**Kick-off: electronic soft starter for large three-phase motors**

Panel builders who start big pumps, fans and compressors want to avoid the current surge and belt shock of a direct start. We need an electronic soft starter that hangs in their cabinets. Plan for 3,000 a year.

**Duty**
- Cage motors of up to 360 A at 400 V ±10 %, 50 or 60 Hz.
- Starts held to 3.5 times motor current, up to 30 s long, four an hour, in cabinet air of 40 °C.
- Between starts the motor runs for days. The starter may then give off 200 W at most.
- 50 kA prospective fault current behind the cabinet's semiconductor fuses. Type 1 coordination is enough: it may be damaged, but must not endanger anyone.

**Fitting in**
- At most 470 mm high, 230 mm wide, 330 mm deep and 30 kg. It must be possible to lift it with a hoist.
- The cabinet plate already carries four M8 bolts, 156 mm apart across and 395 mm apart in height.
- Three supply links come from above and three motor links from below. They are 30 mm wide, at a pitch of 60 mm, with M12 bolts 15 mm from their ends. Each may pull sideways with 100 N.
- The cabinet's earth lug is M10.
- Control power is 110 or 230 V AC, depending on the site.

**Use and safety**
- The cabinet gives the protection; the unit itself may be open (IP00).
- IEC 60947-4-2, with at least 5.5 mm in air between phases and from live metal to the case.
- A fitter sets motor current, current limit and ramp time at the front, with the cover closed. Remote start, run and trip signals, a motor temperature probe and a serial link are needed.
- Any cooling part that wears out must come out with the unit hanging and its front cover on.

Processes and suppliers are open.

## Design

**What a low line and a slow start ask**

At 10 % undervoltage a loaded 360 A motor draws about 360 / 0.9 = 400 A, so I rate the frame at 410 A. The brief's start is 3.5 × 360 = 1,260 A for 30 s. Thyristors drop about 1.05 V at that current, so the start gives 3 × 1,260 × 1.05 = 4.0 kW, or 119 kJ. The line peaks at 440 × 1.414 = 622 V. Devices that block 1,600 V leave room for surges.

**Thyristors for the start, contacts for the run**

Leaving the thyristors in circuit is the simplest layout. At 360 A and about 1 V each they give 1.1 kW for days, against the 200 W allowed. So each phase gets a contactor that bridges its thyristors at full speed. To stop, the thyristors take the current back before the contacts open, so the contacts normally break nothing.

The contactors could sit below the modules or in front of them. Below, their 108 mm decks would raise the height from 425 to 533 mm, over the limit of 470. In front, they fill the space between the modules and the board tray, and the depth ends at 299 mm.

**Storing a start in metal**

A start is too short for the air to carry its heat away, so the heat sink must store it. The aluminium sink has a 30 mm base, 196 × 210 mm, and weighs about 4.9 kg with its fins. That is 4.4 kJ/K, so 119 kJ warms it by 27 K. About 5 K remains from the start before, and the junctions stand some 54 K above the sink: 40 + 27 + 5 + 54 = 126 °C, against a limit of 135 °C. With a 15 mm base the same sum gives about 137 °C. A copper base storing the same heat would add over 4 kg, most of the margin in mass.

A 120 mm fan at the bottom blows up through 29 thin fins. The two bar rails have flanges that reach to 1 mm from the sink's face and close the duct. I expect 0.11 K/W.

**Bars, slots and a steel plate that must not be a ring**

The terminals are 30 × 5 mm tinned copper bars: 410 / 150 = 2.7 A/mm². The modules are 60 mm wide and need a pitch of 61, while the links need 60. Slots of 13 × 11 mm for the M10 module bolts take up the difference.

The bars leave through steel plates. Steel that closes round one phase heats up, so a 2.5 mm slit joins the three windows of each plate. A glass-filled nylon collar in each window insulates the bar and steadies it. A 100 N pull at the terminal, 87.5 mm from the joint stud, puts about 122 N on the collar's lip 71.5 mm from the stud.

**A contactor that hardly ever breaks current**

One bridge closes two breaks of 3.3 mm each, then the carrier travels 1.2 mm further, so that worn tips still meet under force. The contact spring gives about 110 N as they touch and 133 N at the end. Density is 410 / 130 = 3.2 A/mm² in the bridge and 3.7 A/mm² across the fixed contacts' screw holes. Tips are silver tin oxide.

A fault can still open the contacts under current. Each break therefore has four steel plates to split the arc, in a chamber of arc-proof thermoset (BMC). The parts round the magnet are glass-filled PBT.

A coil of 7.8 ohm takes 24 / 7.8 = 3.1 A to pull in. All three together would need 9.3 A, so they close one after another from a 5 A supply and are then pulsed to hold. The core's middle limb stays 0.2 mm clear of the armature, so that it drops out.

**A case that can be folded**

The sides are 250 mm deep and the back is only 202 mm wide. Folded as one U, the first side would swing into the brake before the second is square. The chassis therefore has the back and left side, and the right side is spot welded on. Both are 1.5 mm galvanised steel with tapped tabs bent in to carry rails, tray and cover.

Two keyholes drop over the upper M8 bolts and two open slots slide over the lower ones. The ears have 15 mm lifting holes. The earth stud is M10.

The fan could be screwed to the chassis, but then the unit must be emptied to reach it. It sits on its own bottom plate, held by four screws, and its plug comes out with it. Notches let the plate pass the cabinet bolts.

**Settings at the front**

A moulded housing on the cover carries four keys, a four-digit display, four lamps, sixteen pluggable terminals and the place for a serial socket. The keys are tongues moulded into its front under a film.

**Making 3,000 a year**

- Sheet parts are turret punched and most are folded, which needs no dedicated die beyond forming tools for the earth pad, the sink's seats and the cover's dimples. Each piece keeps one inner bend radius, equal to its thickness, with reliefs beside the tabs.
- Bars and contacts are pierced and cropped from drawn copper bar; bridges and arc plates are blanked.
- The heat sink is extruded, sawn, faced on the module side and tapped. Its fins taper from 2.4 to 2 mm.
- Plastics are moulded with draft. Slides form the collars' barbs and the housing's side vents.
- Cores and armatures are stamped laminations; coils are wound on moulded bobbins.
- Arc cheeks are laser cut from fibre sheet; films are cut on steel-rule dies.

**Bought in**

Thyristor modules, fan, insulators, thermistor, plugs and fasteners are catalogue types. The current transformers are wound to order to fit the bar pitch. The control supply takes 85 to 264 V, so one build serves both site voltages.

**Order of assembly**

1. Weld on the right side, then screw in the heat sink, vent plate and rails.
2. Paste and screw down the modules; lay the bars loosely on the insulators' studs, the motor bars with their current transformers on.
3. Slide on the terminal plates. Their collars line up the bars, and only then are the module bolts tightened.
4. Fit the three contactors, then the fan on its plate.
5. Fit the tray with the firing board and plug in the leads.
6. Build the cover with housing and supply, connect it and screw it on.
7. Add plugs and terminal bolts; test earth, insulation and a loaded start.

**Check against the brief**

- Motor current 360 A at 400 V ±10 %: rated 410 A and 440 V; temperature rise, and firing at both 50 and 60 Hz, to be tested.
- Four starts an hour: 126 °C worked out, to be tested.
- Running loss: rated at 177 W against 200 W; to be tested.
- 50 kA, type 1: to be tested. Above an estimated 13 kA peak the bridge lifts and may weld; the starter is then replaced.
- Size: met, 425 × 206 × 299 mm against 470 × 230 × 330 mm.
- Mass and lifting: met, about 24 kg against 30 kg (sink 4.9, modules 4.4, bars and contacts 2.6, magnets and their cases 2.6, sheet 6.0, rest 3.1). A straight hoist puts 118 N on each upper ear hole, about 4 MPa beside it, in steel of at least 270 MPa strength.
- Cabinet bolts, links and earth lug: met, with slots for M8 at 156 × 395 mm, 30 mm bars at 60 mm pitch with M12 bolts 15 mm from their ends, and an M10 stud.
- Side pull of 100 N: about 122 N on a collar, to be tested.
- Control power: met, 85 to 264 V.
- IEC 60947-4-2: to be tested.
- 5.5 mm in air: the shortest way round a collar is over 6.5 mm; the whole unit, with its boards, is to be tested.
- Settings and signals: keys, display and terminals are drawn. The serial socket and the boards' circuits aren't in the model yet; they must be added, then tested with the firmware.
- Fan change: met, from below with the cover on.

Trade-offs I accept, and last a point that stays open:
- Long, heavy starts at the full 1,435 A need a smaller motor on this frame.
- Only about half of the fan's air passes the fins; most of the rest cools the contactors.
- The thermistor alone reacts too late during a start, so the firmware must add the junctions' rise to its reading.
- The return springs hold the contacts open with only 15 N. A 15 g shock is estimated to close 1.9 of the 3.3 mm.
- The module bolts are reached only with the contactors off, so conical washers keep them tight.
- The unit does not isolate the motor, and the line contactor that cuts it off in service can weld or be closed again. The connection diagram must therefore also call for a switch-disconnector ahead of it, locked open for work on the motor. Whether the panel builders will fit both is still to be asked.

design.py (build123d, millimetres) builds the pieces and their assembly, and ends with product, the parts list, where each made piece names the folder of its shop programs. Its other words: bodies: what moves as one, the first standing still; joins: how the copies of a body hold; joints: a tree, each at 0 in the pose drawn; after: joints that move first; stops: copies that meet at the end of a range; followers: pushed along until they touch; springs: their two ends; cables: drawn only; order: each copy with the way it comes from, and how far; show: about six seconds of the product at work; stands: false if it is held, hung or bolted down; mounted: what a wall, door or bench holds; limbs: a latch, tab or flap that bends as part of its piece; yearly: how many are made in a year; spec: the ratings, loads, sizes and flows of such a product; turn: leaves its place by turning; tools: tool points with their payload; harnesses: wires and cables with their ends, holds and runs, cut to length. Part 1 of 2:

FILE: design.py
"""Three-phase motor soft starter, 410 A, 230 to 440 V, with a bypass contactor in each phase."""
import math

from build123d import *

# Places are given as x across, h above the middle of the case, d in front of the mounting face.

SIDES = (-1, 1)

# Case
HEIGHT, WIDTH, DEPTH = 425, 206, 299
MID = HEIGHT / 2
T = 1.5  # sheet, and its inner bend radius
SIDE_X, SIDE_H, FOOT_H = 101, 168.5, -207.5
COVER_D, COVER_H, SKIRT = 258, 172, 9
DIMPLE, DIMPLE_TOP = 3, 14
LUG_D = COVER_D - T - DIMPLE
SIDE_D = LUG_D - 2 * T
LUG_X, LUG_HS, LUG_W, LUG_REACH = 87.5, (118.5, -125.5), 16, 19.5  # lugs behind the dimples
EAR_TIP, EAR_ROOT = 22, 37
LIFT_H, LIFT_D, LIFT_HOLE = 180, 15, 15
FIX_X, FIX_SLOT, KEYHOLE, KEYHOLE_H, FIX_TOP, FIX_LOW, FIX_LEAD = 78, 9, 20, 185, 198.5, -192, 3  # for M8 cabinet bolts
PAD, EARTH_PAD, EARTH_AT = 3.5, (29, 22, 4), (-36, 196)  # the earth pad is closed at the top
EARTH_STUD = (10, 25, 20, 3)  # stud M10, its length, its head
LEDGE_FROM, LEDGE_TO, LEDGE_REACH, RELIEF = EAR_ROOT + 2.5, 245, 16, 2.5
RAIL_H, RAIL_D, RAIL_X = 141, 118, 89
TRAY_H, TRAY_D, TAB_X = 90, 224, 92.5
BOND_H, BOND_D = 106, 177
# Tabs bent in from each side: h, d of the face, width, reach, x of the screw, thread
TABS = [(RAIL_H, RAIL_D, 21, 19.5, RAIL_X, 4), (-RAIL_H, RAIL_D, 21, 19.5, RAIL_X, 4), (BOND_H, BOND_D, 10, 15.5, TAB_X, 4),
        (TRAY_H, TRAY_D, 10, 15.5, TAB_X, 3), (-TRAY_H, TRAY_D, 10, 15.5, TAB_X, 3)]
LUGS = [(h, LUG_D, LUG_W, LUG_REACH, LUG_X, 4) for h in LUG_HS]
SIDE_FOOT = (SIDE_H - 0.5, 17)  # half length and reach
NECK = 1.3  # height of the drawn, tapped collars
CLEAR = {3: 3.4, 4: 4.5, 5: 5.5, 8: 9, 10: 11, 12: 13.5}
PITCH = {3: 0.5, 4: 0.7, 5: 0.8, 6: 1, 8: 1.25, 10: 1.5}
FLATS = {4: 7, 8: 13, 10: 16, 12: 18}
WASHERS = {4: (4.3, 12, 1), 10: (10.5, 20, 2), 12: (13, 24, 2.5)}  # bore, outside, thickness
CONICAL_WASHERS = {8: (8.4, 18, 2), 10: (10.5, 23, 2.5), 12: (13, 29, 3)}  # drawn flat, as tightened
SPRING_WASHERS = {4: (4.1, 7.6, 0.9), 6: (6.1, 11.8, 1.6), 8: (8.1, 14.8, 2), 10: (10.2, 18.1, 2.2), 12: (12.2, 21.1, 2.5)}

# End plates
PLATE_X, PLATE_SCREW_X, SEAM_D = 100.5, 91.5, 125
REAR_SCREWS, FRONT_SCREWS = (45, 109), (138, 237)
REAR_OUTLINE = [(SIDE_X - 2 * T - 0.5, 2), (SIDE_X - 2 * T - 0.5, EAR_ROOT + 1), (PLATE_X, EAR_ROOT + 1), (PLATE_X, SEAM_D - 0.5)]
FRONT_OUTLINE = [(PLATE_X, SEAM_D + 0.5), (PLATE_X, SIDE_D)]
BOLT_NOTCH = (24, 13)  # the fan plate passes the heads of the cabinet bolts
FAN_OUTLINE = [(FIX_X + s * BOLT_NOTCH[0] / 2, d) for s in SIDES for d in (BOLT_NOTCH[1], REAR_OUTLINE[0][1])[::s]] + REAR_OUTLINE
SLIT = 2.5  # joins the three windows, so that no steel closes round one phase alone
VENT, VENT_PITCH = (4, 20), 7
REAR_VENTS, FRONT_VENTS = [(24, 19), (49, 23), (74, 23), (99, 23)], [(216, 23)]  # d of the row, slots in it

# Power path
PHASE = 60
PHASES = (-PHASE, 0, PHASE)
BAR_W, BAR_T, BAR_D, BAR_END, BAR_CORNER = 30, 5, 150, 15, 2  # bar end 30, with a hole of 13.5 for M12 cable lugs
BAR_MID = BAR_D + BAR_T / 2
JOINT_H, WEB_H, FOOT_END = 110, 86, 13
MODULE, MODULE_BASE, MODULE_HOLES, MODULE_PITCH = (60, 150, 52), (124, 8), (48, 112), 61  # module 60
MODULE_XS = (-MODULE_PITCH, 0, MODULE_PITCH)
MODULE_SCREWS = [(x + i * MODULE_HOLES[0] / 2, j * MODULE_HOLES[1] / 2) for x in MODULE_XS for i in SIDES for j in SIDES]
LINE_POSTS, MOTOR_POSTS, POST_SLOT, MODULE_TOP = (62, 28), (62,), 13, 42
POST, POSTS = (26, 26, 16), [*LINE_POSTS, *[-h for h in MOTOR_POSTS]]
GATE_X, GATE_HS, GATE_TAB = 24, (66, 72), 7
SINK_W, SINK_L, SINK_BACK, SINK_D, SINK_BASE, PASTE = 196, 210, T + PAD, 70, 30, 0.1
FIN_PITCH, FIN_ROOT, FIN_TIP, EDGE_FIN_X = 5.9, 2.4, 2, 79
FIN_XS, EDGE_FIN_XS = [FIN_PITCH * k for k in range(-10, 11)], [EDGE_FIN_X + FIN_PITCH * k for k in range(4)]
LEG_X, LEG_W, LEG_PROUD, LEG_H = 69, 10, 6, 85
SINK_SCREWS = [(s * LEG_X, h) for s in SIDES for h in (-LEG_H, 0, LEG_H)]  # M5 with a locking patch
SENSOR_AT, TAPPED = (-30, -79), {6: (13, 16), 5: (12, 15), 3: (7, 9)}  # depth of thread and of drill
MODULE_D = SINK_D + PASTE
POST_D = MODULE_D + MODULE[2]
RAIL_T, RAIL_W, RAIL_ARM, RAIL_IN, RAIL_OUT, RAIL_END = 2, 197, 37.5, 96, 129.5, 164.5
BAFFLE = RAIL_D + RAIL_T - SINK_D - 1
GROMMET, GROMMET_AT = (4, 8, 12, 2), (88, 115)  # bore, hole, outside, lip
INSULATOR, INSERT, JOINT_STUD = BAR_D - RAIL_D - RAIL_T, 10.5, 22
COLLAR, COLLAR_H, COLLAR_NECK, COLLAR_RIB_X, BARB, HOOD = (33.4, 19), 11.5, 8, 12.8, 0.6, (22, 8.6)
PHASE_LABEL, EARTH_LABEL, EARTH_LABEL_AT = (11.5, 8, 1.5), (14, 14, 0.5), (-6.5, 200)
COLLAR_WINDOW = [v + 0.2 for v in COLLAR]
CT, CT_H, CT_NECK, CT_SCREW_X = (54, 46, 22), -148, (38, 18, 10), 7
CT_SCREW_H = (CT[2] + CT_NECK[2]) / 2
FAN, FAN_T, FAN_HOLES, FAN_FLANGE, FAN_HUB, FAN_BORE, FAN_D = 120, 38, 105, 5, 54, 115.6, 63
GRILLE, GRILLE_PITCH = 8, 10.5
GRILLE_AT = [(i * GRILLE_PITCH, FAN_D + j * GRILLE_PITCH) for i in range(-5, 6) for j in range(-5, 6) if 2 < math.hypot(i, j) < 5.4]

# Bypass contactor
GAP, WIPE, RESIDUAL_GAP = 3.3, 1.2, 0.2
STROKE = GAP + WIPE
TIP, TIP_H = (24, 12, 2), 19
BRIDGE_SIDE, STEM, WING, SLEEVE = [(18, 8.5), (13, 12.5), (13, 26)], 8, (28, 3), 6
CONTACT_D = BAR_D + BAR_T
CONTACT_FROM, CONTACT_TO, CONTACT_SCREW = 11, JOINT_H + 15, (7, 47)
BRIDGE_D = CONTACT_D - 2 * TIP[2] - GAP - BAR_T
DECK, DECK_D = (56, 108, 3), CONTACT_D + BAR_T
HEAD, HEAD_D = (49, 18, 3), DECK_D + DECK[2]
ARMATURE_D = HEAD_D + HEAD[2]
CORE_L, STACK, LIMB, WINDOW, ARMATURE_T, PIN_Z = 66, 24, 10, (13, 28), 8, 3.5
POLE_D = ARMATURE_D + ARMATURE_T + STROKE
YOKE_D, CORE_PAD, PAD_SQUEEZE = POLE_D + WINDOW[1] + LIMB, (20, 60, 3), 1
BOBBIN, BOBBIN_WALL, BOBBIN_D = (49.4, 45.4, WINDOW[1] - 0.5), 1.3, POLE_D + 0.5
CONTACT_SPRING, RETURN_SPRING, RETURN_X = (12.8, 2, 21), (7.5, 0.7, BOBBIN_D - ARMATURE_D), 20  # outside, wire, fitted length
STEM_D = BRIDGE_D - CONTACT_SPRING[2]
BORE = (STACK + 1, 2 * LIMB + 1)  # at its mouth; 0.5 over the core at the far end
EYE = (BORE[0] + 2 * BOBBIN_WALL, BORE[1] + 2 * BOBBIN_WALL, 1.5)
LEAD_X, LEAD_H, LEAD_D, LEAD_PITCH, COIL_PIN, PIN_BLOCK = 17, -25.5, BOBBIN_D - 7, 4, (1.3, 9), (8, 8, 4)
COIL_PINS = [(LEAD_X + s * LEAD_PITCH / 2, LEAD_H) for s in SIDES]
CASE_SCREW, CASE_WALL, CAP_EAR = (20.9, 45.5), 2, 3
CASE_HOLE, CASE_PILOT, BRIDGE_HOLE, PIN_HOLE = 4, 3, STEM + 0.2, 3.1
COIL_TURNS, COIL_WIRE, COIL_OHMS, HOLD_DUTY, HOLD_AMPS = 750, 0.53, 7.8, 0.18, 0.55
BOBBIN_POST, CASE_BOSS = (14.3, 15.2), 14.5
CAP_ROOM = (51.2, CORE_L + 1.6, YOKE_D + CORE_PAD[2] - PAD_SQUEEZE - HEAD_D)
ARC_ROOM, GUIDE_H = (45, 76, DECK_D - BRIDGE_D + 2), 6.5
ARC_T, ARC_X, ARC_H, ARC_TAB, ARC_LEG, ARC_END = 1, 21.3, 22.7, 8, 14.5, 37
ARC_NOTCH, ARC_LEVELS = [(0, 32), (16, 28), (16, ARC_LEG)], [3.3 + 2.5 * k for k in range(4)]  # levels above the chamber's floor
CHEEK, CHEEK_SLOT, CHUTE_D = (30.2, ARC_ROOM[2] - 0.2, 1), ARC_TAB - 0.1, DECK_D - ARC_ROOM[2]

# Tray, firing board and control supply
TRAY_X, TRAY_BODY, TRAY_EAR, TRAY_END, TRAY_LIP = 98.5, 72, 12, TRAY_H + 6, 22
TRAY_LIP_X = TRAY_X - TRAY_EAR - RELIEF
BOARD_T, BOARD_HOLE, FIRING, STANDOFF, STANDOFF_SHANK = 1.6, 3.2, (192, 140), 8, 4.2
FIRING_HOLES = [(x, h) for x in (-90, -30, 30, 90) for h in (-52, 60)]
FIRING_D = TRAY_D + STANDOFF
SHEET_T, SHEET_HS, SHEET_HOLE = 0.25, (-10, 71), 5  # insulates the tray from the live half of the board
SUPPLY, SUPPLY_EAR, SUPPLY_XS, SUPPLY_H = (64, 50, 58), 8, (-75, 0), -138.5
SUPPLY_X = sum(SUPPLY_XS) / 2
RIBBON_X, RIBBON_HS, MAINS_AT, EARTH_LEAD_AT = 26, (-33, -19), (-46, -32), (-22, -30)
GATE_PLUG, COIL_PLUG, CT_PLUG, FAN_PLUG, SUPPLY_PLUG = 17.25, 10, -5, -77.5, 81.5  # x of the firing board's sockets; the first three from their phase
TIE_D, TIE_SLOT, TIE_PITCH = TRAY_D - 14, (2.5, 4.5), 7
TIES = {1: [x + s * GATE_PLUG for x in PHASES for s in SIDES], -1: [x + u for x in PHASES for u in (COIL_PLUG, CT_PLUG)] + [FAN_PLUG, SENSOR_AT[0]]}
HATCH, HATCH_AT, STUDS = (110, 58, 5), (-4, -15), [(-30, 84), (-40, -60)]
LUG, SPADE, SPADE_H = 0.8, (6.3, 11), 7

# Control housing; heights are from the cover's face
BOX_X, BOX_TOP, BOX_BROW, BOX_CHIN, BOX_FOOT = 65.4, 94, 89.7, -80.2, -96
FACE, SHIELD, STEP, FOOT_HIGH, WALL, FILM = 36, DEPTH - COVER_D, 13.5, 18, 2.2, 0.125
BAY_X, BAY_EDGE = 55, -84.5
SHIELD_TOP, SHIELD_BOW, SHIELD_RIM, SHIELD_SPLIT, PIP = 91.6, 0.7, 1.3, 49.3, (1.4, 4.6)
SHIELD_SIDE = [(42, SHIELD_TOP), (40.3, SHIELD_SPLIT), (33.4, 5.5), (24.7, -23.5), (14.5, -40.8), (0, -49)]
WELL, WELL_HOLE, WELLS, DEEP_WELLS = 8.6, 11, [(-56.5, 83.5), (56.5, 83.5)], [(-52.5, -54.2), (52.5, -54.2)]
SLOTS, SLOT_PITCH, SLOT_TOP, SLOT, BLIND_SLOT = 18, 7.55, 67.8, (3, 5, 31.5), 16
LAMPS, LAMP = [(-27.9 + 16.8 * k, 45) for k in range(4)], 3.4
LIGHT_PIPE = (3, 19)
DISPLAY_H, DISPLAY, FUNNEL = 23.7, (40.2, 12.8, 7), (47.6, 26.8)
PANE, PANE_T, PANE_SEAT = [(25, 9.3), (27.6, 39.5)], 1.5, (57, 33.6)
KEYS, KEY_PAD, KEY_WELL = [(-18, -2.8), (0, -2.8), (18, -2.8), (0, -22.7)], 6, (16, 0.5)
TONGUE, TONGUE_T, TONGUE_GAP, KEY_PLAY, KEY_TRAVEL, KEY_TILT = (4, 12), 1.2, 1.2, 0.15, 0.25, 1.7
LEGEND, LEGEND_H = (110.6, 10.4, 0.8), -74.2
CONTROL_Z, CONTROL_OUTLINE = 14, [(53.5, -83), (53.5, -77), (61, -77), (61, 75)]
CONTROL_TOP = CONTROL_Z + BOARD_T
TUBE_END = CONTROL_TOP + 9
CONTROL_HOLES = [(-53, 66), (53, 66), (-37, -6), (37, -6), (-23.5, -45), (27, -47)]
SWITCH_HIGH, SWITCH_PINS = 13, (6.5, 4.5)
POLE, PLUGS, HEADER_H = 5.08, {8: -32.5, 5: 3.6, 3: 27}, -83.5  # pluggable terminals 5.08: poles and x
PLUG_TOP, PLUG_WELL, PLUG_SCREW, HEADER_PIN = 13, 4, -5.9, (1, 10, 4.3)
JACK_X, JACK_H, JACK_PEGS = 46.2, -72.3, 12.7  # RJ45 socket, its latch toward the front

UP = (Align.CENTER, Align.CENTER, Align.MIN)
DOWN = (Align.CENTER, Align.CENTER, Align.MAX)


def mirrored(half):
    """A whole outline from its right half."""
    return half + [(-x, y) for x, y in reversed(half) if x]


def corners(x, y):
    return [(i * x, j * y) for i in SIDES for j in SIDES]


def flange(at, run, inward, width, reach, t=T):
    """A square bend and its leg. It begins on the outer face at `at`, where the sheet runs on toward `run`."""
    with BuildPart() as leg:
        with BuildSketch(Plane(at, run, Vector(run).cross(Vector(inward)))):
            with Locations((0, 2 * t)):
                Circle(2 * t)
                Circle(t, mode=Mode.SUBTRACT)
            Rectangle(2 * t, 2 * t, align=Align.MIN, mode=Mode.INTERSECT)
            with Locations((t, 2 * t)):
                Rectangle(t, reach - 2 * t, align=Align.MIN)
        extrude(amount=width / 2, both=True)
    return leg.part


def drafted(w, l, z0, z1, r=0, draft=0.5, at=(0, 0)):
    """A block of w x l at z0 that narrows toward z1."""
    shrink = abs(z1 - z0) * math.tan(math.radians(draft))
    with BuildPart() as block:
        for z, less in ((z0, 0), (z1, shrink)):
            with BuildSketch(Plane((*at, z))):
                if r:
                    RectangleRounded(w - 2 * less, l - 2 * less, r)
                else:
                    Rectangle(w - 2 * less, l - 2 * less)
        loft(ruled=True)
    return block.part


def peg(d, z0, z1, at=(0, 0), draft=0.6):
    """A round boss or core of diameter d at z0 that narrows toward z1."""
    high = abs(z1 - z0)
    return Solid.make_cone(d / 2, d / 2 - high * math.tan(math.radians(draft)), high, Plane((*at, z0), z_dir=(0, 0, z1 - z0)))


# ---- Sheet metal

def side_edge(low):
    """The end of a side's flat, from the corner `low` to the front, as (h, d)."""
    root = SIDE_H - 2 * T
    return [(low, EAR_ROOT), (root - 1, EAR_ROOT), (root - 1, LEDGE_FROM), (root, LEDGE_FROM), (root, SIDE_D)]


def side_wall(outline):
    """The right side with its tabs, lugs, ledges and tapped collars."""
    taps = [((x, h, d), (0, 0, -1), m) for h, d, _, _, x, m in TABS + LUGS]
    taps += [((PLATE_SCREW_X, s * SIDE_H, d), (0, -s, 0), 4) for s in SIDES for d in REAR_SCREWS + FRONT_SCREWS]
    with BuildPart() as wall:
        with BuildSketch(Plane.YZ.offset(SIDE_X - T)):
            Polygon(*outline, align=None)
            for h, d, width, reach, _, _ in TABS:
                with Locations((h, d - 2 * T)):
                    Rectangle(width + 2 * RELIEF, reach + RELIEF, align=(Align.CENTER, Align.MIN), mode=Mode.SUBTRACT)
        extrude(amount=T)
        for h, d, width, reach, _, _ in TABS + LUGS:
            add(flange((SIDE_X, h, d - 2 * T), (0, 0, 1), (-1, 0, 0), width, reach))
        for s in SIDES:
            add(flange((SIDE_X, s * (SIDE_H - 2 * T), (LEDGE_FROM + LEDGE_TO) / 2), (0, s, 0), (-1, 0, 0), LEDGE_TO - LEDGE_FROM, LEDGE_REACH))
        for at, way, m in taps:
            with Locations(Plane(at, z_dir=way)):
                Cylinder((m + T) / 2, T + NECK, align=UP)
                Cylinder(m / 2, T + NECK, align=UP, mode=Mode.SUBTRACT)
    return wall.part


def make_chassis():
    """Back, ears and left side. The brake can't close so deep a U: the right side is a piece of its own."""
    x = SIDE_X - 2 * T
    with BuildPart() as chassis:
        with BuildSketch():
            with Locations((0, FOOT_H)):
                Rectangle(x, MID - FOOT_H, align=Align.MIN)
            with Locations((FIX_X, KEYHOLE_H)):
                Circle(KEYHOLE / 2, mode=Mode.SUBTRACT)
            SlotCenterPoint((FIX_X, (KEYHOLE_H + FIX_TOP) / 2), (FIX_X, FIX_TOP), FIX_SLOT, mode=Mode.SUBTRACT)
            SlotCenterPoint((FIX_X, FOOT_H), (FIX_X, FIX_LOW), FIX_SLOT, mode=Mode.SUBTRACT)
            with Locations((FIX_X, FOOT_H)):
                RegularPolygon(FIX_SLOT / 2 + FIX_LEAD, 4, mode=Mode.SUBTRACT)
        extrude(amount=T)
        for s, tip in zip(SIDES, (FOOT_H, MID)):
            add(flange((x, (tip + s * SIDE_H) / 2, 0), (1, 0, 0), (0, 0, 1), abs(tip) - SIDE_H, 3 * T))
            with BuildSketch(Plane.YZ.offset(SIDE_X - T)):
                Polygon(*[(s * SIDE_H, 2 * T), (tip, 2 * T), (tip, EAR_TIP), (s * SIDE_H, EAR_ROOT)][::s], align=None)
                with Locations((s * LIFT_H, LIFT_D)):
                    Circle(LIFT_HOLE / 2, mode=Mode.SUBTRACT)
            extrude(amount=T)
        mirror(about=Plane.YZ)
        add(flange((-x, 0, 0), (-1, 0, 0), (0, 0, 1), 2 * SIDE_H, 3 * T))
        add(side_wall(mirrored([(SIDE_H, 2 * T), *side_edge(SIDE_H)])).mirror(Plane.YZ))
        with BuildSketch(), Locations((x, SIDE_H - RELIEF / 2), (x, RELIEF / 2 - SIDE_H)):
            Rectangle(2, RELIEF)
        extrude(amount=T, mode=Mode.SUBTRACT)
        for z, mode in ((T, Mode.ADD), (0, Mode.SUBTRACT)):
            with BuildSketch(Plane((*EARTH_AT, z))):
                RectangleRounded(EARTH_PAD[0] + 2 * PAD, EARTH_PAD[1] + 2 * PAD, EARTH_PAD[2] + PAD)
            extrude(amount=PAD, taper=45, mode=mode)
            with Locations(*[(*at, z) for at in SINK_SCREWS]):  # seats of the heat sink
                Cone(DIMPLE_TOP / 2 + PAD, DIMPLE_TOP / 2, PAD, align=UP, mode=mode)
        with Locations(*SINK_SCREWS):
            Cylinder(CLEAR[5] / 2, SINK_BACK, align=UP, mode=Mode.SUBTRACT)
        with Locations(EARTH_AT):
            Cylinder(5, SINK_BACK, align=UP, mode=Mode.SUBTRACT)
    return chassis.part


def make_side_plate():  # its foot is spot welded to the back
    with BuildPart() as plate:
        add(side_wall(mirrored([(SIDE_FOOT[0], 3 * T), *side_edge(SIDE_FOOT[0])])))
        add(flange((SIDE_X, 0, 3 * T), (0, 0, -1), (-1, 0, 0), 2 * SIDE_FOOT[0], SIDE_FOOT[1]))
    return plate.part


def end_plate(outline, screws, vents):
    with BuildSketch() as plate:
        Polygon(*mirrored(outline), align=None)
        with Locations(*[(s * PLATE_SCREW_X, d) for s in SIDES for d in screws]):
            Circle(CLEAR[4] / 2, mode=Mode.SUBTRACT)
        for d, count in vents:
            with Locations((0, d)), GridLocations(VENT_PITCH, 0, count, 1):
                Rectangle(*VENT, mode=Mode.SUBTRACT)
    return plate.sketch


def make_vent_plate():
    with BuildPart() as plate:
        extrude(end_plate(REAR_OUTLINE, REAR_SCREWS, REAR_VENTS), T)
    return plate.part


def make_fan_plate():
    with BuildPart() as plate:
        with BuildSketch():
            add(end_plate(FAN_OUTLINE, REAR_SCREWS, []))
            with Locations(*GRILLE_AT):
                Rectangle(GRILLE, GRILLE, mode=Mode.SUBTRACT)
            with Locations((0, FAN_D)), GridLocations(FAN_HOLES, FAN_HOLES, 2, 2):
                Circle(CLEAR[4] / 2, mode=Mode.SUBTRACT)
        extrude(amount=T)
    return plate.part


def make_terminal_plate():
    with BuildPart() as plate:
        with BuildSketch():
            add(end_plate(FRONT_OUTLINE, FRONT_SCREWS, FRONT_VENTS))
            with Locations(*[(x, BAR_MID) for x in PHASES]):
                Rectangle(*COLLAR_WINDOW, mode=Mode.SUBTRACT)
            with Locations((0, BAR_MID)):
                Rectangle(2 * PHASE, SLIT, mode=Mode.SUBTRACT)
        extrude(amount=T)
    return plate.part


def make_cover():
    """Its face lies on z = 0, the skirt and the dimples point to -z."""
    x, h = WIDTH / 2 - 2 * T, COVER_H - 2 * T
    dimples = [(s * LUG_X, v) for s in SIDES for v in LUG_HS]
    with BuildPart() as cover:
        Box(2 * x, 2 * h, T, align=DOWN)
        for s in SIDES:
            add(flange((s * x, 0, 0), (s, 0, 0), (0, 0, -1), 2 * h, SKIRT))
            add(flange((0, s * h, 0), (0, s, 0), (0, 0, -1), 2 * x, SKIRT))
            with Locations((s * (WIDTH - T) / 2, 0, -SKIRT)):  # the side skirts close the corners
                Box(T, 2 * COVER_H, SKIRT - 2 * T, align=UP)
        for z, mode in ((-T, Mode.ADD), (0, Mode.SUBTRACT)):
            with Locations(*[(*at, z) for at in dimples]):
                Cone(DIMPLE_TOP / 2, DIMPLE_TOP / 2 + DIMPLE, DIMPLE, align=DOWN, mode=mode)
        with BuildSketch():
            with Locations(*dimples, *[(v, SUPPLY_H) for v in SUPPLY_XS]):
                Circle(CLEAR[4] / 2)
            with Locations(HATCH_AT):  # cable hatch and earth studs under the control housing
                RectangleRounded(*HATCH)
            with Locations(*STUDS):
                Circle(2)
        extrude(amount=-SKIRT, mode=Mode.SUBTRACT)
        with Locations(*WELLS, *DEEP_WELLS):
            Cylinder((3 + T) / 2, T + NECK, align=DOWN)
            Hole(1.5)
    return cover.part


def make_bar_rail():  # carries three insulators; web, arms and flange close the duct from the fan to the fins
    x, root = RAIL_W / 2, RAIL_IN + 2 * RAIL_T
    with BuildPart() as rail:
        with BuildSketch():
            Polygon(*mirrored([(x, root), (x, RAIL_END), (x - RAIL_ARM, RAIL_END), (x - RAIL_ARM, RAIL_OUT)]), align=None)
            with Locations(*[(v, JOINT_H) for v in PHASES]):
                Circle(CLEAR[8] / 2, mode=Mode.SUBTRACT)
            with Locations(*[(s * RAIL_X, RAIL_H) for s in SIDES]):
                Circle(CLEAR[4] / 2, mode=Mode.SUBTRACT)
            with Locations(GROMMET_AT):
                Circle(GROMMET[1] / 2, mode=Mode.SUBTRACT)
        extrude(amount=RAIL_T)
        add(flange((0, root, RAIL_T), (0, -1, 0), (0, 0, -1), RAIL_W, BAFFLE, RAIL_T))
    return rail.part


def tray_outline(lip):
    """The tray's flat, with its two lips reaching out to h = lip."""
    relief = TRAY_BODY - 2 * T - 1
    top = [(TRAY_X, TRAY_END), (TRAY_X - TRAY_EAR, TRAY_END), (TRAY_X - TRAY_EAR, relief), (TRAY_LIP_X, relief), (TRAY_LIP_X, lip)]
    return mirrored([(x, -h) for x, h in reversed(top)] + top)


def make_board_tray():
    root = TRAY_BODY - 2 * T
    with BuildPart() as tray:
        with BuildSketch():
            Polygon(*tray_outline(root), align=None)
            with Locations(*corners(TAB_X, TRAY_H)):
                Circle(CLEAR[3] / 2, mode=Mode.SUBTRACT)
            with Locations(*FIRING_HOLES):
                Circle(STANDOFF_SHANK / 2, mode=Mode.SUBTRACT)
        extrude(amount=T)
        for s in SIDES:
            add(flange((0, s * root, T), (0, s, 0), (0, 0, -1), 2 * TRAY_LIP_X, TRAY_LIP))
            with Locations(*[(x, s * TRAY_BODY, TIE_D - TRAY_D) for x in TIES[s]]), GridLocations(TIE_PITCH, 0, 2, 1):  # bridges for cable ties
                Box(TIE_SLOT[0], 2 * T, TIE_SLOT[1], mode=Mode.SUBTRACT)
    return tray.part


# ---- Power path

def terminal_bar(posts):
    """From the cable bolt over the insulator, then down a step onto the module's posts. Its back lies on z = 0."""
    drop, start = BAR_D - POST_D, min(posts) - FOOT_END
    near, far = WEB_H - BAR_T / 2, WEB_H + BAR_T / 2
    with BuildPart() as bar:
        with BuildSketch(Plane.YZ) as side:
            Polygon((start, -drop), (far, -drop), (far, 0), (MID, 0), (MID, BAR_T), (near, BAR_T), (near, BAR_T - drop), (start, BAR_T - drop), align=None)
            for at, r in (((far, -drop), 2), ((near, BAR_T), 2), ((far, 0), 1), ((near, BAR_T - drop), 1)):
                fillet(side.vertices().sort_by_distance(at)[0], r * BAR_T)
        extrude(amount=BAR_W / 2, both=True)
        ends = bar.edges().filter_by(Axis.Z).group_by(Axis.Y)
        chamfer(ends[0] + ends[-1], BAR_CORNER)
        with BuildSketch(Plane.XY.offset(BAR_T)):
            for h, m in ((MID - BAR_END, 12), (JOINT_H, 8)):
                with Locations((0, h)):
                    Circle(CLEAR[m] / 2)
            with Locations(*[(0, h) for h in posts]):
                SlotOverall(POST_SLOT, CLEAR[10])
        extrude(amount=-drop - BAR_T, mode=Mode.SUBTRACT)
    return bar.part


def make_line_bar():
    return terminal_bar(LINE_POSTS)


def make_motor_bar():
    return terminal_bar(MOTOR_POSTS)


def collar_hood():
    """The sloping hood above the plate, with a rib at each end."""
    w = COLLAR[0]
    with BuildPart() as hood:
        for foot, top in (((w, HOOD[0]), (w - 0.8, HOOD[1])), ((w + 3, 10), (w - 0.4, 8.2))):
            for z, size in ((0, foot), (COLLAR_H, top)):
                with BuildSketch(Plane.XY.offset(z)):
                    Rectangle(*size)
            loft()
    return hood.part


def make_collar():
    """Stands on the plate at z = 0; its neck snaps through the window."""
    (w, l), slot = COLLAR, (BAR_W + 0.4, BAR_T + 0.4)
    with BuildPart() as collar:
        add(collar_hood())
        add(drafted(w, l, 0, -COLLAR_NECK))  # neck and barbs
        with BuildSketch(Plane.YZ):
            Polygon((l / 2 - 0.3, -T - 0.2), (l / 2 - 0.3, -T - 3), (l / 2 + BARB, -T - 0.7), (l / 2 + BARB, -T - 0.2), align=None)
            mirror(about=Plane.YZ)
        extrude(amount=5, both=True)
        with BuildPart(mode=Mode.SUBTRACT):
            for z, size in ((-COLLAR_NECK, (slot[0] + 0.5, l - 2.8)), (0, (slot[0] + 0.3, l - 3.2)), (COLLAR_H - 1.5, (slot[0] + 0.05, slot[1] + 0.1)), (COLLAR_H, slot)):
                with BuildSketch(Plane.XY.offset(z)):
                    Rectangle(*size)
            loft(ruled=True)
            for at in corners(COLLAR_RIB_X, slot[1] / 2 + 4.1):  # ribs pass a cable's side load from the bar to the plate
                add(drafted(1.4, 8, COLLAR_H - 1.5, -T - 1, at=at), mode=Mode.SUBTRACT)
    return collar.part


def sink_section():
    """Fin tips on y = 0; two thick fins take the fixing screws."""
    high = SINK_D - SINK_BACK
    root = high - SINK_BASE
    fins = [(x, FIN_ROOT, FIN_TIP, 0) for x in FIN_XS]
    fins += [(s * LEG_X, LEG_W, LEG_W, 0) for s in SIDES]
    fins += [(s * x, FIN_ROOT, FIN_TIP, LEG_PROUD) for s in SIDES for x in EDGE_FIN_XS]
    comb = [p for x, a, b, tip in sorted(fins) for p in ((x - a / 2, root), (x - b / 2, tip), (x + b / 2, tip), (x + a / 2, root))]
    return [(-SINK_W / 2, root), *comb, (SINK_W / 2, root), (SINK_W / 2, high), (-SINK_W / 2, high)]


def make_heat_sink():  # sink 60
    high = SINK_D - SINK_BACK
    with BuildPart() as sink:
        with BuildSketch(Plane.XZ):
            Polygon(*sink_section(), align=None)
        extrude(amount=SINK_L / 2, both=True)
        for face, places, m in ((Plane.XY.offset(high), MODULE_SCREWS, 6), (Plane.XY.offset(high), [SENSOR_AT], 3), (Plane(z_dir=(0, 0, -1), x_dir=(1, 0, 0), origin=(0, 0, 0)), SINK_SCREWS, 5)):
            with Locations(face), Locations(*places):
                Cylinder(m / 2, TAPPED[m][0], align=DOWN, mode=Mode.SUBTRACT)
                Cylinder((m - PITCH[m]) / 2, TAPPED[m][1], align=DOWN, mode=Mode.SUBTRACT)
    return sink.part


# ---- Bypass contactor

def make_fixed_contact():
    with BuildPart() as contact:
        with BuildSketch() as blank:
            with Locations((0, CONTACT_FROM)):
                Rectangle(BAR_W, CONTACT_TO - CONTACT_FROM, align=(Align.CENTER, Align.MIN))
            chamfer(blank.vertices(), BAR_CORNER)
            with Locations((0, JOINT_H)):
                Circle(CLEAR[8] / 2, mode=Mode.SUBTRACT)
            with Locations(*mirrored([CONTACT_SCREW])):
                Circle(CASE_HOLE / 2, mode=Mode.SUBTRACT)
        extrude(amount=BAR_T)
    return contact.part


def bridge_outline():
    """Wide at the stem; the narrow ends reach into the arc plates."""
    return mirrored([(x, -h) for x, h in reversed(BRIDGE_SIDE)] + BRIDGE_SIDE)


def make_bridge():
    with BuildPart() as bridge:
        with BuildSketch() as blank:
            Polygon(*bridge_outline(), align=None)
            fillet(blank.vertices(), BAR_T / 2)
            Circle(BRIDGE_HOLE / 2, mode=Mode.SUBTRACT)
        extrude(amount=BAR_T)
    return bridge.part


def make_contact_tip():
    with BuildPart() as tip:
        with BuildSketch():
            RectangleRounded(*TIP[:2], 2)
        extrude(amount=TIP[2])
        chamfer(tip.edges().group_by(Axis.Z)[-1], 0.5)
    return tip.part


def guide(grow, z0, z1):
    """The carrier's stem with its two wings, or the room round them."""
    return peg(STEM + 2 * grow, z0, z1, draft=0.5) + drafted(WING[0] + 2 * grow, WING[1] + 2 * grow, z0, z1)


def make_carrier():
    """The head rests on the deck at z = 0; the bridge rides on the stem and stops on the wings."""
    end = STEM_D - HEAD_D
    with BuildPart() as carrier:
        add(drafted(*HEAD[:2], 0, HEAD[2], 2))
        for s in SIDES:
            add(drafted(3, 14, HEAD[2], HEAD[2] + ARMATURE_T - 0.3, at=(s * (STACK / 2 + 1.85), 0)))
            add(peg(5.2, HEAD[2], HEAD[2] + 1.4, (s * RETURN_X, 0), 10))
        add(guide(0, 0, BRIDGE_D + BAR_T - HEAD_D))
        add(peg(STEM, 0, end, draft=0.5))
        add(peg(4, HEAD[2], end / 2 + 2), mode=Mode.SUBTRACT)
        add(peg(CASE_PILOT, end, end / 2 - 1), mode=Mode.SUBTRACT)
        with Locations(Plane((0, 0, HEAD[2] + PIN_Z), z_dir=(1, 0, 0))):
            Cylinder(PIN_HOLE / 2, 32, mode=Mode.SUBTRACT)
    return carrier.part


def make_armature():
    with BuildPart() as armature:
        with BuildSketch(Plane.YZ):
            Rectangle(CORE_L - 1, ARMATURE_T, align=(Align.CENTER, Align.MIN))
            with Locations((0, PIN_Z)):
                Circle(1.5, mode=Mode.SUBTRACT)
        extrude(amount=STACK / 2, both=True)
    return armature.part


def make_core():
    with BuildPart() as core:
        with BuildSketch(Plane.YZ):
            Rectangle(CORE_L, WINDOW[1] + LIMB, align=(Align.CENTER, Align.MIN))
            with GridLocations(2 * LIMB + WINDOW[0], 0, 2, 1):
                Rectangle(*WINDOW, align=(Align.CENTER, Align.MIN), mode=Mode.SUBTRACT)
            Rectangle(2 * LIMB, 2 * RESIDUAL_GAP, mode=Mode.SUBTRACT)  # the middle limb stays clear, so that the armature drops out
        extrude(amount=STACK / 2, both=True)
    return core.part


def make_core_pad():
    """Squeezed by the cap, it keeps core and bobbin on the deck's posts."""
    with BuildPart() as pad:
        with BuildSketch():
            RectangleRounded(*CORE_PAD[:2], 2)
        extrude(amount=CORE_PAD[2])
    return pad.part


def wire_slot():
    """Leads the start of the winding out through the flange, to its pin."""
    return drafted(12, 1.2, -0.1, BOBBIN_WALL + 0.25, at=(EYE[0] / 2 + 6.2, -7))


def make_bobbin():
    w, l, high = BOBBIN
    with BuildPart() as bobbin:
        with BuildSketch(Plane.YZ):  # the flanges thin out toward their rims
            for z, s in ((0, 1), (high, -1)):
                Polygon(*mirrored([(s * l / 2, z), (s * l / 2, z + s * BOBBIN_WALL), (0, z + s * (BOBBIN_WALL + 0.25))]), align=None)
        extrude(amount=w / 2, both=True)
        with BuildSketch() as eye:
            Polygon(*mirrored([(EYE[0] / 2 - 0.15, -EYE[1] / 2), (EYE[0] / 2, 0), (EYE[0] / 2 - 0.15, EYE[1] / 2)]), align=None)
            fillet([v for v in eye.vertices() if abs(v.Y) > 1], EYE[2])
        extrude(amount=high)
        add([drafted(*PIN_BLOCK[:2], 0, z, at=(LEAD_X, LEAD_H)) for z in (BOBBIN_WALL, -PIN_BLOCK[2])])
        add([drafted(*BORE, high, 0), wire_slot()], mode=Mode.SUBTRACT)
        with Locations(*COIL_PINS):
            Cylinder(COIL_PIN[0] / 2, PIN_BLOCK[2], align=DOWN, mode=Mode.SUBTRACT)
        for s in SIDES:
            add(peg(5.2, 0, -1.4, (s * RETURN_X, 0), 10))
    return bobbin.part


def make_coil():  # with its wrap of tape; hot, it pulls 26 N at the open gap and 280 N as the tips meet; it holds 450 N
    with BuildPart() as coil:
        with BuildSketch(Plane.XY.offset(BOBBIN_WALL + 0.25)):
            RectangleRounded(BOBBIN[0] - 1.4, BOBBIN[1] - 1.4, 11.5)
            RectangleRounded(*EYE, mode=Mode.SUBTRACT)
        extrude(amount=BOBBIN[2] - 2 * BOBBIN_WALL - 0.5)
    return coil.part


def deck_guide():
    return guide(0.2, DECK[2], -SLEEVE)


def make_contactor_deck():
    """The fixed contacts lie under z = 0; four posts carry the bobbin under the corners of its tube."""
    with BuildPart() as deck:
        add(drafted(*DECK[:2], 0, DECK[2], 4))
        add(guide(2.4, 0, -SLEEVE))
        add(deck_guide(), mode=Mode.SUBTRACT)
        for at in corners(*BOBBIN_POST):
            add(drafted(2.6, 11, DECK[2], BOBBIN_D - DECK_D, at=at))
        for at in corners(*CONTACT_SCREW):
            add(peg(7.5, DECK[2], CASE_BOSS, at))
            add(peg(CASE_PILOT, 0, CASE_BOSS - CASE_WALL, at), mode=Mode.SUBTRACT)
        with Locations(*corners(*CASE_SCREW)):
            Hole(CASE_HOLE / 2)
    return deck.part


def cap_room():
    """The room for the magnet, and the slot for the coil's leads."""
    w, l, high = CAP_ROOM
    return drafted(w, l, 0, high, 1.5) + drafted(7, 6, 0, LEAD_D - HEAD_D + 4, at=(LEAD_X, -l / 2))


def make_magnet_cap():
    w, l, high = CAP_ROOM
    with BuildPart() as cap:
        add(drafted(w + 2 * CASE_WALL, l + 2 * CASE_WALL, 0, high + CASE_WALL, 3.5))
        for x, h in corners(CASE_SCREW[0], CASE_SCREW[1] - 5):
            add(drafted(12, 20, 0, CAP_EAR, 3, at=(x, h)))
        add(cap_room(), mode=Mode.SUBTRACT)
        for s in SIDES:  # ribs beside the core
            add(drafted(1.5, 40, high, high - 6, at=(s * (STACK / 2 + 1.1), 0)))
        with Locations(*corners(*CASE_SCREW)):
            Hole(CASE_HOLE / 2)
    return cap.part


def arc_room():
    """The contact chamber, with the seats of the fixed contacts and a vent at each end."""
    w, l, high = ARC_ROOM
    return drafted(w + 0.4, l + 0.4, 0, high, 1) + drafted(BAR_W + 0.5, l + 10, 0, BAR_T + 0.1) + drafted(22, l + 10, 0, high - 4) + peg(15, high, DECK_D - STEM_D + 5)


def make_arc_cover():
    w, l, high = ARC_ROOM
    with BuildPart() as cover:
        add(drafted(w + 0.4 + 2 * CASE_WALL, l + 0.4 + 2 * CASE_WALL, 0, high + CASE_WALL, 3))
        add(peg(15 + 2 * CASE_WALL, high, DECK_D - STEM_D + 5 + CASE_WALL))
        for x, h in corners(*CASE_SCREW):
            add(peg(7.5, 0, CASE_BOSS, (x, h)))
            add(drafted(2.5, 7, 0, CASE_BOSS - 1, at=(x, math.copysign(l / 2 + 4, h))))
            add(peg(CASE_PILOT, 0, CASE_BOSS - CASE_WALL, (x, h)), mode=Mode.SUBTRACT)
        add(arc_room(), mode=Mode.SUBTRACT)
        for at in corners(BRIDGE_SIDE[0][0] + 2.8, GUIDE_H):  # ribs guide the bridge and hold the chutes
            add(drafted(5, 1.6, high, BAR_T + 3, at=at))
    return cover.part


def arc_outline():
    tab = [(ARC_X + out * CHEEK[2], ARC_H + s * ARC_TAB / 2) for s, out in ((-1, 0), (-1, 1), (1, 1), (1, 0))]
    return mirrored([*ARC_NOTCH, (ARC_X, ARC_LEG), *tab, (ARC_X, ARC_END)])


def make_arc_plate():
    """Its legs draw the arc into the notch; four plates, insulated from each other and from the contacts, split it."""
    with BuildPart() as plate:
        with BuildSketch():
            Polygon(*arc_outline(), align=None)
        extrude(amount=ARC_T)
    return plate.part


def make_arc_cheek():
    with BuildPart() as cheek:
        with BuildSketch():
            Rectangle(*CHEEK[:2], align=(Align.CENTER, Align.MIN))
            with Locations(*[(0, level + ARC_T / 2) for level in ARC_LEVELS]):
                Rectangle(CHEEK_SLOT, ARC_T, mode=Mode.SUBTRACT)
        extrude(amount=CHEEK[2])
    return cheek.part


# ---- Control module

def shield(grow=0, bow=SHIELD_BOW, top=None):
    """The outline of the raised keypad shield, grown all round."""
    side = Edge.make_spline([Vector(p) for p in mirrored(SHIELD_SIDE)])
    points = [side @ (k / 24) + (side % (k / 24)).cross(Vector(0, 0, -grow)) for k in range(25)]
    h = top or SHIELD_TOP + grow
    right, left = (points[0].X, h), (points[-1].X, h)
    with BuildSketch() as outline:
        with BuildLine():
            Spline(left, *points[-2:0:-1], right)
            if bow:
                ThreePointArc(right, (0, h + bow), left)
            else:
                Line(right, left)
        make_face()
    return outline.face()


def housing_shell(wall):
    """The housing's box with its step and the bay of the plugs, or the room inside it."""
    with BuildPart() as shell:
        for z, lean, top in ((0, 0, BOX_TOP), (FACE - wall, 0.6, BOX_BROW)):
            with BuildSketch(Plane((0, (top + BOX_FOOT + lean) / 2, z))):
                RectangleRounded(2 * (BOX_X - wall - lean), top - BOX_FOOT - lean - 2 * wall, 1)
        loft(ruled=True)
        for w, z in ((WIDTH, FOOT_HIGH), (2 * (BAY_X + wall), STEP)):
            add(drafted(w, 30, FACE, z - wall, draft=1, at=(0, BOX_CHIN + wall - 15)), mode=Mode.SUBTRACT)
    return shell.part


def housing_room():
    """All that is hollow: the box, the shield and the opening for the plugs."""
    reach = BOX_CHIN + 2 * WALL
    with BuildPart() as room:
        add(housing_shell(WALL))
        loft([shield(-WALL, 0, BOX_TOP - WALL - 0.2), Pos(Z=SHIELD - WALL) * shield(-WALL - 0.5, 0, SHIELD_TOP - WALL)], ruled=True)
        add(drafted(2 * BAY_X - 1, reach - BAY_EDGE, 0, FACE - WALL, draft=1, at=(0, (reach + BAY_EDGE) / 2)))
    return room.part


def funnel(grow):
    with BuildPart() as cone:
        for z, (w, l) in ((CONTROL_TOP + DISPLAY[2] + 0.5, (DISPLAY[0] - 2, DISPLAY[1])), (SHIELD - FILM, FUNNEL)):
            with BuildSketch(Plane((0, DISPLAY_H, z))):
                Rectangle(w + 2 * grow, l + 2 * grow)
        loft()
    return cone.part


def housing_openings():
    """What is open to the front: the display's funnel, the light tubes and the four screw wells."""
    return [funnel(0), *[peg(LAMP, SHIELD, TUBE_END, at) for at in LAMPS], *[peg(WELL, FACE, WALL, at) for at in WELLS],
            *[peg(WELL, FACE, FACE - 5, at) + peg(6.8, FACE - 5, WALL, at) for at in DEEP_WELLS]]


def housing_vents():
    """The slots of one side; the one beside the screw well is blind."""
    side = Plane.YZ.offset(BOX_X)
    return Compound([side * drafted(SLOT[0], SLOT[2] - SLOT[1], 0, -1.3 if k == BLIND_SLOT else -WALL - 1, 0.8, 2, (SLOT_TOP - k * SLOT_PITCH, (SLOT[1] + SLOT[2]) / 2))
                     for k in range(SLOTS)])


def make_housing():
    ceiling = SHIELD - WALL
    with BuildPart() as housing:
        add(housing_shell(0))
        loft([shield(0.8, 0, BOX_TOP), Pos(Z=SHIELD) * shield()], ruled=True)
        loft([Pos(Z=FACE - 0.5) * shield(2.2, 0, BOX_BROW - 0.3), Pos(Z=SHIELD - 2) * shield(-0.5, 0, BOX_BROW - 0.6)], ruled=True)  # blend at the shield's foot
        add(housing_room(), mode=Mode.SUBTRACT)
        # Inside: wells, board bosses, light tubes and key posts
        add([funnel(1.5), drafted(*PANE_SEAT, ceiling, ceiling - 1, at=(0, DISPLAY_H))])
        for x, h in WELLS:
            add(drafted(13, 11.4, FACE - 1, 0, 3, at=(x + math.copysign(0.9, x), h)))
            add([drafted(1.6, 4, 13, 0, at=(x, h + 6.7)), drafted(8.5, 2.4, 26, 12, at=(x + math.copysign(0.9, x), h + 5.8))])
        for at in DEEP_WELLS:
            add([peg(WELL + 3.4, FACE - 1, FACE - 6.5, at), peg(10, FACE - 1, 0, at)])
        for at in CONTROL_HOLES:
            add(peg(6.4, FACE - 1, CONTROL_TOP, at))
            add(peg(2.4, CONTROL_TOP, FACE - WALL, at, 0.5), mode=Mode.SUBTRACT)
        add([peg(LAMP + 2.8, ceiling, TUBE_END, at) for at in LAMPS])
        add([peg(3.2, ceiling, CONTROL_TOP + SWITCH_HIGH + KEY_PLAY, at) for at in KEYS])
        add(housing_openings(), mode=Mode.SUBTRACT)
        with Locations(*WELLS, *DEEP_WELLS):
            Cylinder(CLEAR[3] / 2, WALL, align=UP, mode=Mode.SUBTRACT)
        with BuildSketch(Plane.XY.offset(SHIELD)):  # recess for the films
            add(shield(-SHIELD_RIM))
            with Locations((0, SHIELD_SPLIT)):
                SlotOverall(PIP[1], PIP[0], rotation=90, mode=Mode.SUBTRACT)
        extrude(amount=-FILM, mode=Mode.SUBTRACT)
        with BuildSketch(Plane.XY.offset(SHIELD)):
            Polygon(*mirrored(PANE), align=None)
        extrude(amount=-PANE_T, mode=Mode.SUBTRACT)
        with BuildSketch(Plane.XY.offset(SHIELD - FILM)), Locations(*KEYS):  # the film flexes into a shallow well
            Circle(KEY_WELL[0] / 2)
            Circle(KEY_PAD / 2, mode=Mode.SUBTRACT)
        extrude(amount=-KEY_WELL[1], mode=Mode.SUBTRACT)
        with BuildSketch(Plane.XY.offset(ceiling)), Locations(*KEYS):  # its pad stands on a springy tongue
            Circle(KEY_PAD / 2 + TONGUE_GAP)
            Rectangle(TONGUE[0] + 2 * TONGUE_GAP, TONGUE[1], align=(Align.CENTER, Align.MAX))
            Circle(KEY_PAD / 2, mode=Mode.SUBTRACT)
        extrude(amount=WALL, mode=Mode.SUBTRACT)
        with Locations(*[(*at, ceiling) for at in KEYS]):
            Box(*TONGUE, TONGUE_T, align=(Align.CENTER, Align.MAX, Align.MIN))
        with BuildSketch(Plane((0, LEGEND_H - 1, FACE))):
            RectangleRounded(LEGEND[0] + 0.6, LEGEND[1] + 2.6, 1)
        extrude(amount=-FILM, mode=Mode.SUBTRACT)
        add([housing_vents(), housing_vents().mirror(Plane.YZ)], mode=Mode.SUBTRACT)
    return housing.part


def film_outline(side):
    """The part of the shield's recess above (1) or below (-1) the pip."""
    with BuildSketch() as film:
        add(shield(-SHIELD_RIM - 0.3))
        with Locations((0, SHIELD_SPLIT - side * (MID / 2 - 0.3))):
            Rectangle(WIDTH, MID, mode=Mode.SUBTRACT)
        with Locations((0, SHIELD_SPLIT)):
            SlotOverall(PIP[1] + 0.6, PIP[0] + 0.6, rotation=90, mode=Mode.SUBTRACT)
    return film.face()


def make_name_film():
    with BuildPart() as film:
        extrude(film_outline(1), FILM, dir=(0, 0, 1))
    return film.part


def make_keypad_film():
    with BuildPart() as film:
        with BuildSketch():
            add(film_outline(-1))
            Polygon(*mirrored(PANE), align=None, mode=Mode.SUBTRACT)
            with Locations(*LAMPS):
                Circle(LAMP / 2, mode=Mode.SUBTRACT)
        extrude(amount=FILM)
    return film.part


def make_window():
    with BuildPart() as pane:
        with BuildSketch():
            Polygon(*mirrored(PANE), align=None)
            offset(amount=-0.3)
        extrude(amount=PANE_T)
    return pane.part


def label(size):
    with BuildPart() as film:
        with BuildSketch():
            RectangleRounded(*size)
        extrude(amount=FILM)
    return film.part


def make_legend_film():
    return label(LEGEND)


def make_phase_label():
    return label(PHASE_LABEL)


def make_earth_label():
    return label(EARTH_LABEL)


def make_insulating_sheet():
    with BuildPart() as sheet:
        with BuildSketch():
            Polygon(*mirrored([(TRAY_X, h) for h in SHEET_HS]), align=None)
            with Locations(*FIRING_HOLES):
                Circle(SHEET_HOLE / 2, mode=Mode.SUBTRACT)
        extrude(amount=SHEET_T)
    return sheet.part


def make_control_board():
    with BuildPart() as board:
        with BuildSketch():
            Polygon(*mirrored(CONTROL_OUTLINE), align=None)
            with Locations(*CONTROL_HOLES, *[(JACK_X + s * JACK_PEGS / 2, JACK_H) for s in SIDES]):
                Circle(BOARD_HOLE / 2, mode=Mode.SUBTRACT)
            with Locations(EARTH_LEAD_AT):
                Circle(0.7, mode=Mode.SUBTRACT)
            with Locations(*DEEP_WELLS):
                Circle(WELL_HOLE / 2, mode=Mode.SUBTRACT)
        extrude(amount=BOARD_T)
    return board.part


def make_firing_board():
    with BuildPart() as board:
        with BuildSketch():
            Rectangle(*FIRING)
            with Locations(*FIRING_HOLES):
                Circle(BOARD_HOLE / 2, mode=Mode.SUBTRACT)
        extrude(amount=BOARD_T)
    return board.part

# ---- Bought parts

def make_pan_screw(d, length):
    head, high = {2.9: (5.5, 2.4), 3: (5.6, 2.4), 3.5: (6.6, 2.9), 4: (8, 3.1)}[d]
    with BuildPart() as screw:
        Cylinder(head / 2, high, align=UP)
        fillet(screw.edges().sort_by(Axis.Z)[-1], high / 2)
        with Locations((0, 0, high)), PolarLocations(0, 2, 0, 180):
            Box(head / 2, head / 8, high, mode=Mode.SUBTRACT)
        Cylinder(d / 2, length, align=DOWN)
    return screw.part


def make_socket_screw(d, length, head, high, key, edge):
    with BuildPart() as screw:
        Cylinder(head / 2, high, align=UP)
        fillet(screw.edges().sort_by(Axis.Z)[-1], edge)
        with BuildSketch(Plane.XY.offset(high)):
            RegularPolygon(key / 2, 6, major_radius=False)
        extrude(amount=-high / 2, mode=Mode.SUBTRACT)
        Cylinder(d / 2, length, align=DOWN)
    return screw.part


def hexagon(flats, high):
    with BuildPart() as blank:
        Cylinder(flats * 0.58, high, align=UP)
        chamfer(blank.edges().filter_by(GeomType.CIRCLE), flats * 0.07)
        with BuildSketch():
            RegularPolygon(flats / 2, 6, major_radius=False)
        extrude(amount=high, mode=Mode.INTERSECT)
    return blank.part


def make_bolt(d, length):
    with BuildPart() as bolt:
        add(hexagon(FLATS[d], {8: 5.3, 10: 6.4, 12: 7.5}[d]))
        Cylinder(d / 2, length, align=DOWN)
        chamfer(bolt.edges().sort_by(Axis.Z)[0], 0.6)
    return bolt.part


def make_nut(d):
    with BuildPart() as nut:
        add(hexagon(FLATS[d], {4: 3.2, 8: 6.8, 10: 8.4, 12: 10.8}[d]))
        Hole(d / 2)
    return nut.part


def make_lock_nut():
    with BuildPart() as nut:
        add([make_nut(4), make_ring(4, 6.4, 5)])
    return nut.part


def make_earth_stud():
    d, length, head, high = EARTH_STUD
    with BuildPart() as stud:
        Cylinder(d / 2, length, align=UP)
        Cylinder(head / 2, high, align=DOWN)
    return stud.part


def make_ring(bore, outside, high):
    """Washers, standoffs, studs and pins."""
    with BuildPart() as ring:
        Cylinder(outside / 2, high, align=UP)
        if bore:
            Hole(bore / 2)
    return ring.part


def make_spring_washer(d):
    with BuildPart() as washer:
        add(make_ring(*SPRING_WASHERS[d]))
        with Locations(Location((d, 0, 1), (30, 0, 0))):
            Box(1.5 * d, 0.5, d, mode=Mode.SUBTRACT)
    return washer.part


def make_contact_spring():
    outside, wire, length = CONTACT_SPRING
    return make_ring(outside - 2 * wire, outside, length)


def make_return_spring():
    outside, wire, length = RETURN_SPRING
    return make_ring(outside - 2 * wire, outside, length)


def make_module_base(thick=MODULE_BASE[1]):
    """The copper base, or the film of paste under it."""
    with BuildPart() as base:
        Box(MODULE[0], MODULE_BASE[0], thick, align=UP)
        with GridLocations(*MODULE_HOLES, 2, 2):
            Hole(3.25)
    return base.part


def make_module_case():
    with BuildPart() as case:
        with BuildSketch(Plane.XY.offset(MODULE_BASE[1])):
            RectangleRounded(*MODULE[:2], 2)
            with GridLocations(MODULE_HOLES[0] + 6, MODULE_HOLES[1], 2, 2):
                SlotCenterToCenter(6, 13, mode=Mode.SUBTRACT)
        extrude(amount=MODULE_TOP - MODULE_BASE[1])
        with Locations(*[(s * GATE_X, h, MODULE_TOP) for s in SIDES for h in GATE_HS]):
            Box(2.8, 0.8, GATE_TAB, align=UP)
        with Locations(*[(0, h, MODULE[2]) for h in POSTS]):
            Box(*POST, align=DOWN, mode=Mode.SUBTRACT)
    return case.part


def make_module_post():
    with BuildPart() as post:
        Box(*POST, align=DOWN)
        Hole(5)
    return post.part


def make_insulator():
    with BuildPart() as post:
        Cylinder(10, INSULATOR, align=UP)
        with Locations((0, 0, 6)):
            add(hexagon(26, INSULATOR - 12))
        Cylinder(4, INSULATOR + JOINT_STUD, align=UP)  # the stud locates the bar before any bolt is tightened
        Cylinder(4, INSERT, align=UP, mode=Mode.SUBTRACT)
    return post.part


def make_current_transformer():
    """CT window for the bar 30 x 5, whose back lies on z = 0. The clamp screws sit in a neck beside the wound ring."""
    with BuildPart() as case:
        for size, r, length in ((CT, 8, CT[2]), (CT_NECK, 2, CT[2] + CT_NECK[2])):
            with BuildSketch(Plane.XZ.offset(CT[2] / 2)), Locations((0, (BAR_T + 1) / 2)):
                RectangleRounded(*size[:2], r)
                Rectangle(BAR_W + 1, BAR_T + 1, mode=Mode.SUBTRACT)
            extrude(amount=-length)
        with Locations(*mirrored([(CT_SCREW_X, CT_SCREW_H)])):
            Cylinder(2, CT_NECK[1], align=UP, mode=Mode.SUBTRACT)
    return case.part


def make_grommet():
    bore, hole, outside, lip = GROMMET
    with BuildPart() as grommet:
        Cylinder(hole / 2, RAIL_T, align=UP)
        with Locations((0, 0, -lip), (0, 0, RAIL_T)):
            Cylinder(outside / 2, lip, align=UP)
        Hole(bore / 2)
    return grommet.part


def make_bonding_tab():
    with BuildPart() as tab:
        Cylinder(4, LUG, align=UP)
        with Locations((0, SPADE_H + LUG / 2)):
            for size in ((SPADE_H, LUG), (LUG, SPADE[1])):
                Box(SPADE[0], *size, align=(Align.CENTER, Align.MAX, Align.MIN))
        Hole(2.15)
    return tab.part


def make_thermistor():
    """Trips the starter at 95 C, or sooner when its reading and the junctions' rise at the measured current add up to 135 C."""
    with BuildPart() as probe:
        add(hexagon(5.5, 8))
        Cylinder(1.5, 6, align=DOWN)
    return probe.part


def make_fan_frame():
    with BuildPart() as frame:
        with BuildSketch(Plane.XY, Plane.XY.offset(FAN_T - FAN_FLANGE)):
            RectangleRounded(FAN, FAN, 6)
        extrude(amount=FAN_FLANGE)
        Cylinder(FAN / 2 - 0.2, FAN_T, align=UP)
        Hole(FAN_BORE / 2)
        Cylinder(FAN_HUB / 2, 4.5, align=UP)
        with PolarLocations(0, 2, 0, 180):
            Box(FAN - 2, 4.6, 4.5, align=UP)
        with GridLocations(FAN_HOLES, FAN_HOLES, 2, 2):
            Hole(2.15)
    return frame.part


def make_fan_rotor():
    with BuildPart() as rotor:
        with BuildSketch(Plane.XY.offset(7)), PolarLocations(FAN_HUB / 2 - 2, 5):
            Rectangle((FAN_BORE - FAN_HUB) / 2, 2.5, align=(Align.MIN, Align.CENTER))
        add([Solid.extrude_linear_with_rotation(f, (0, 0, 7), (0, 0, FAN_T - 10), 55) for f in rotor.pending_faces])
        with Locations((0, 0, 4.9)):
            Cylinder(FAN_HUB / 2, FAN_T - 5.9, align=UP)
    return rotor.part
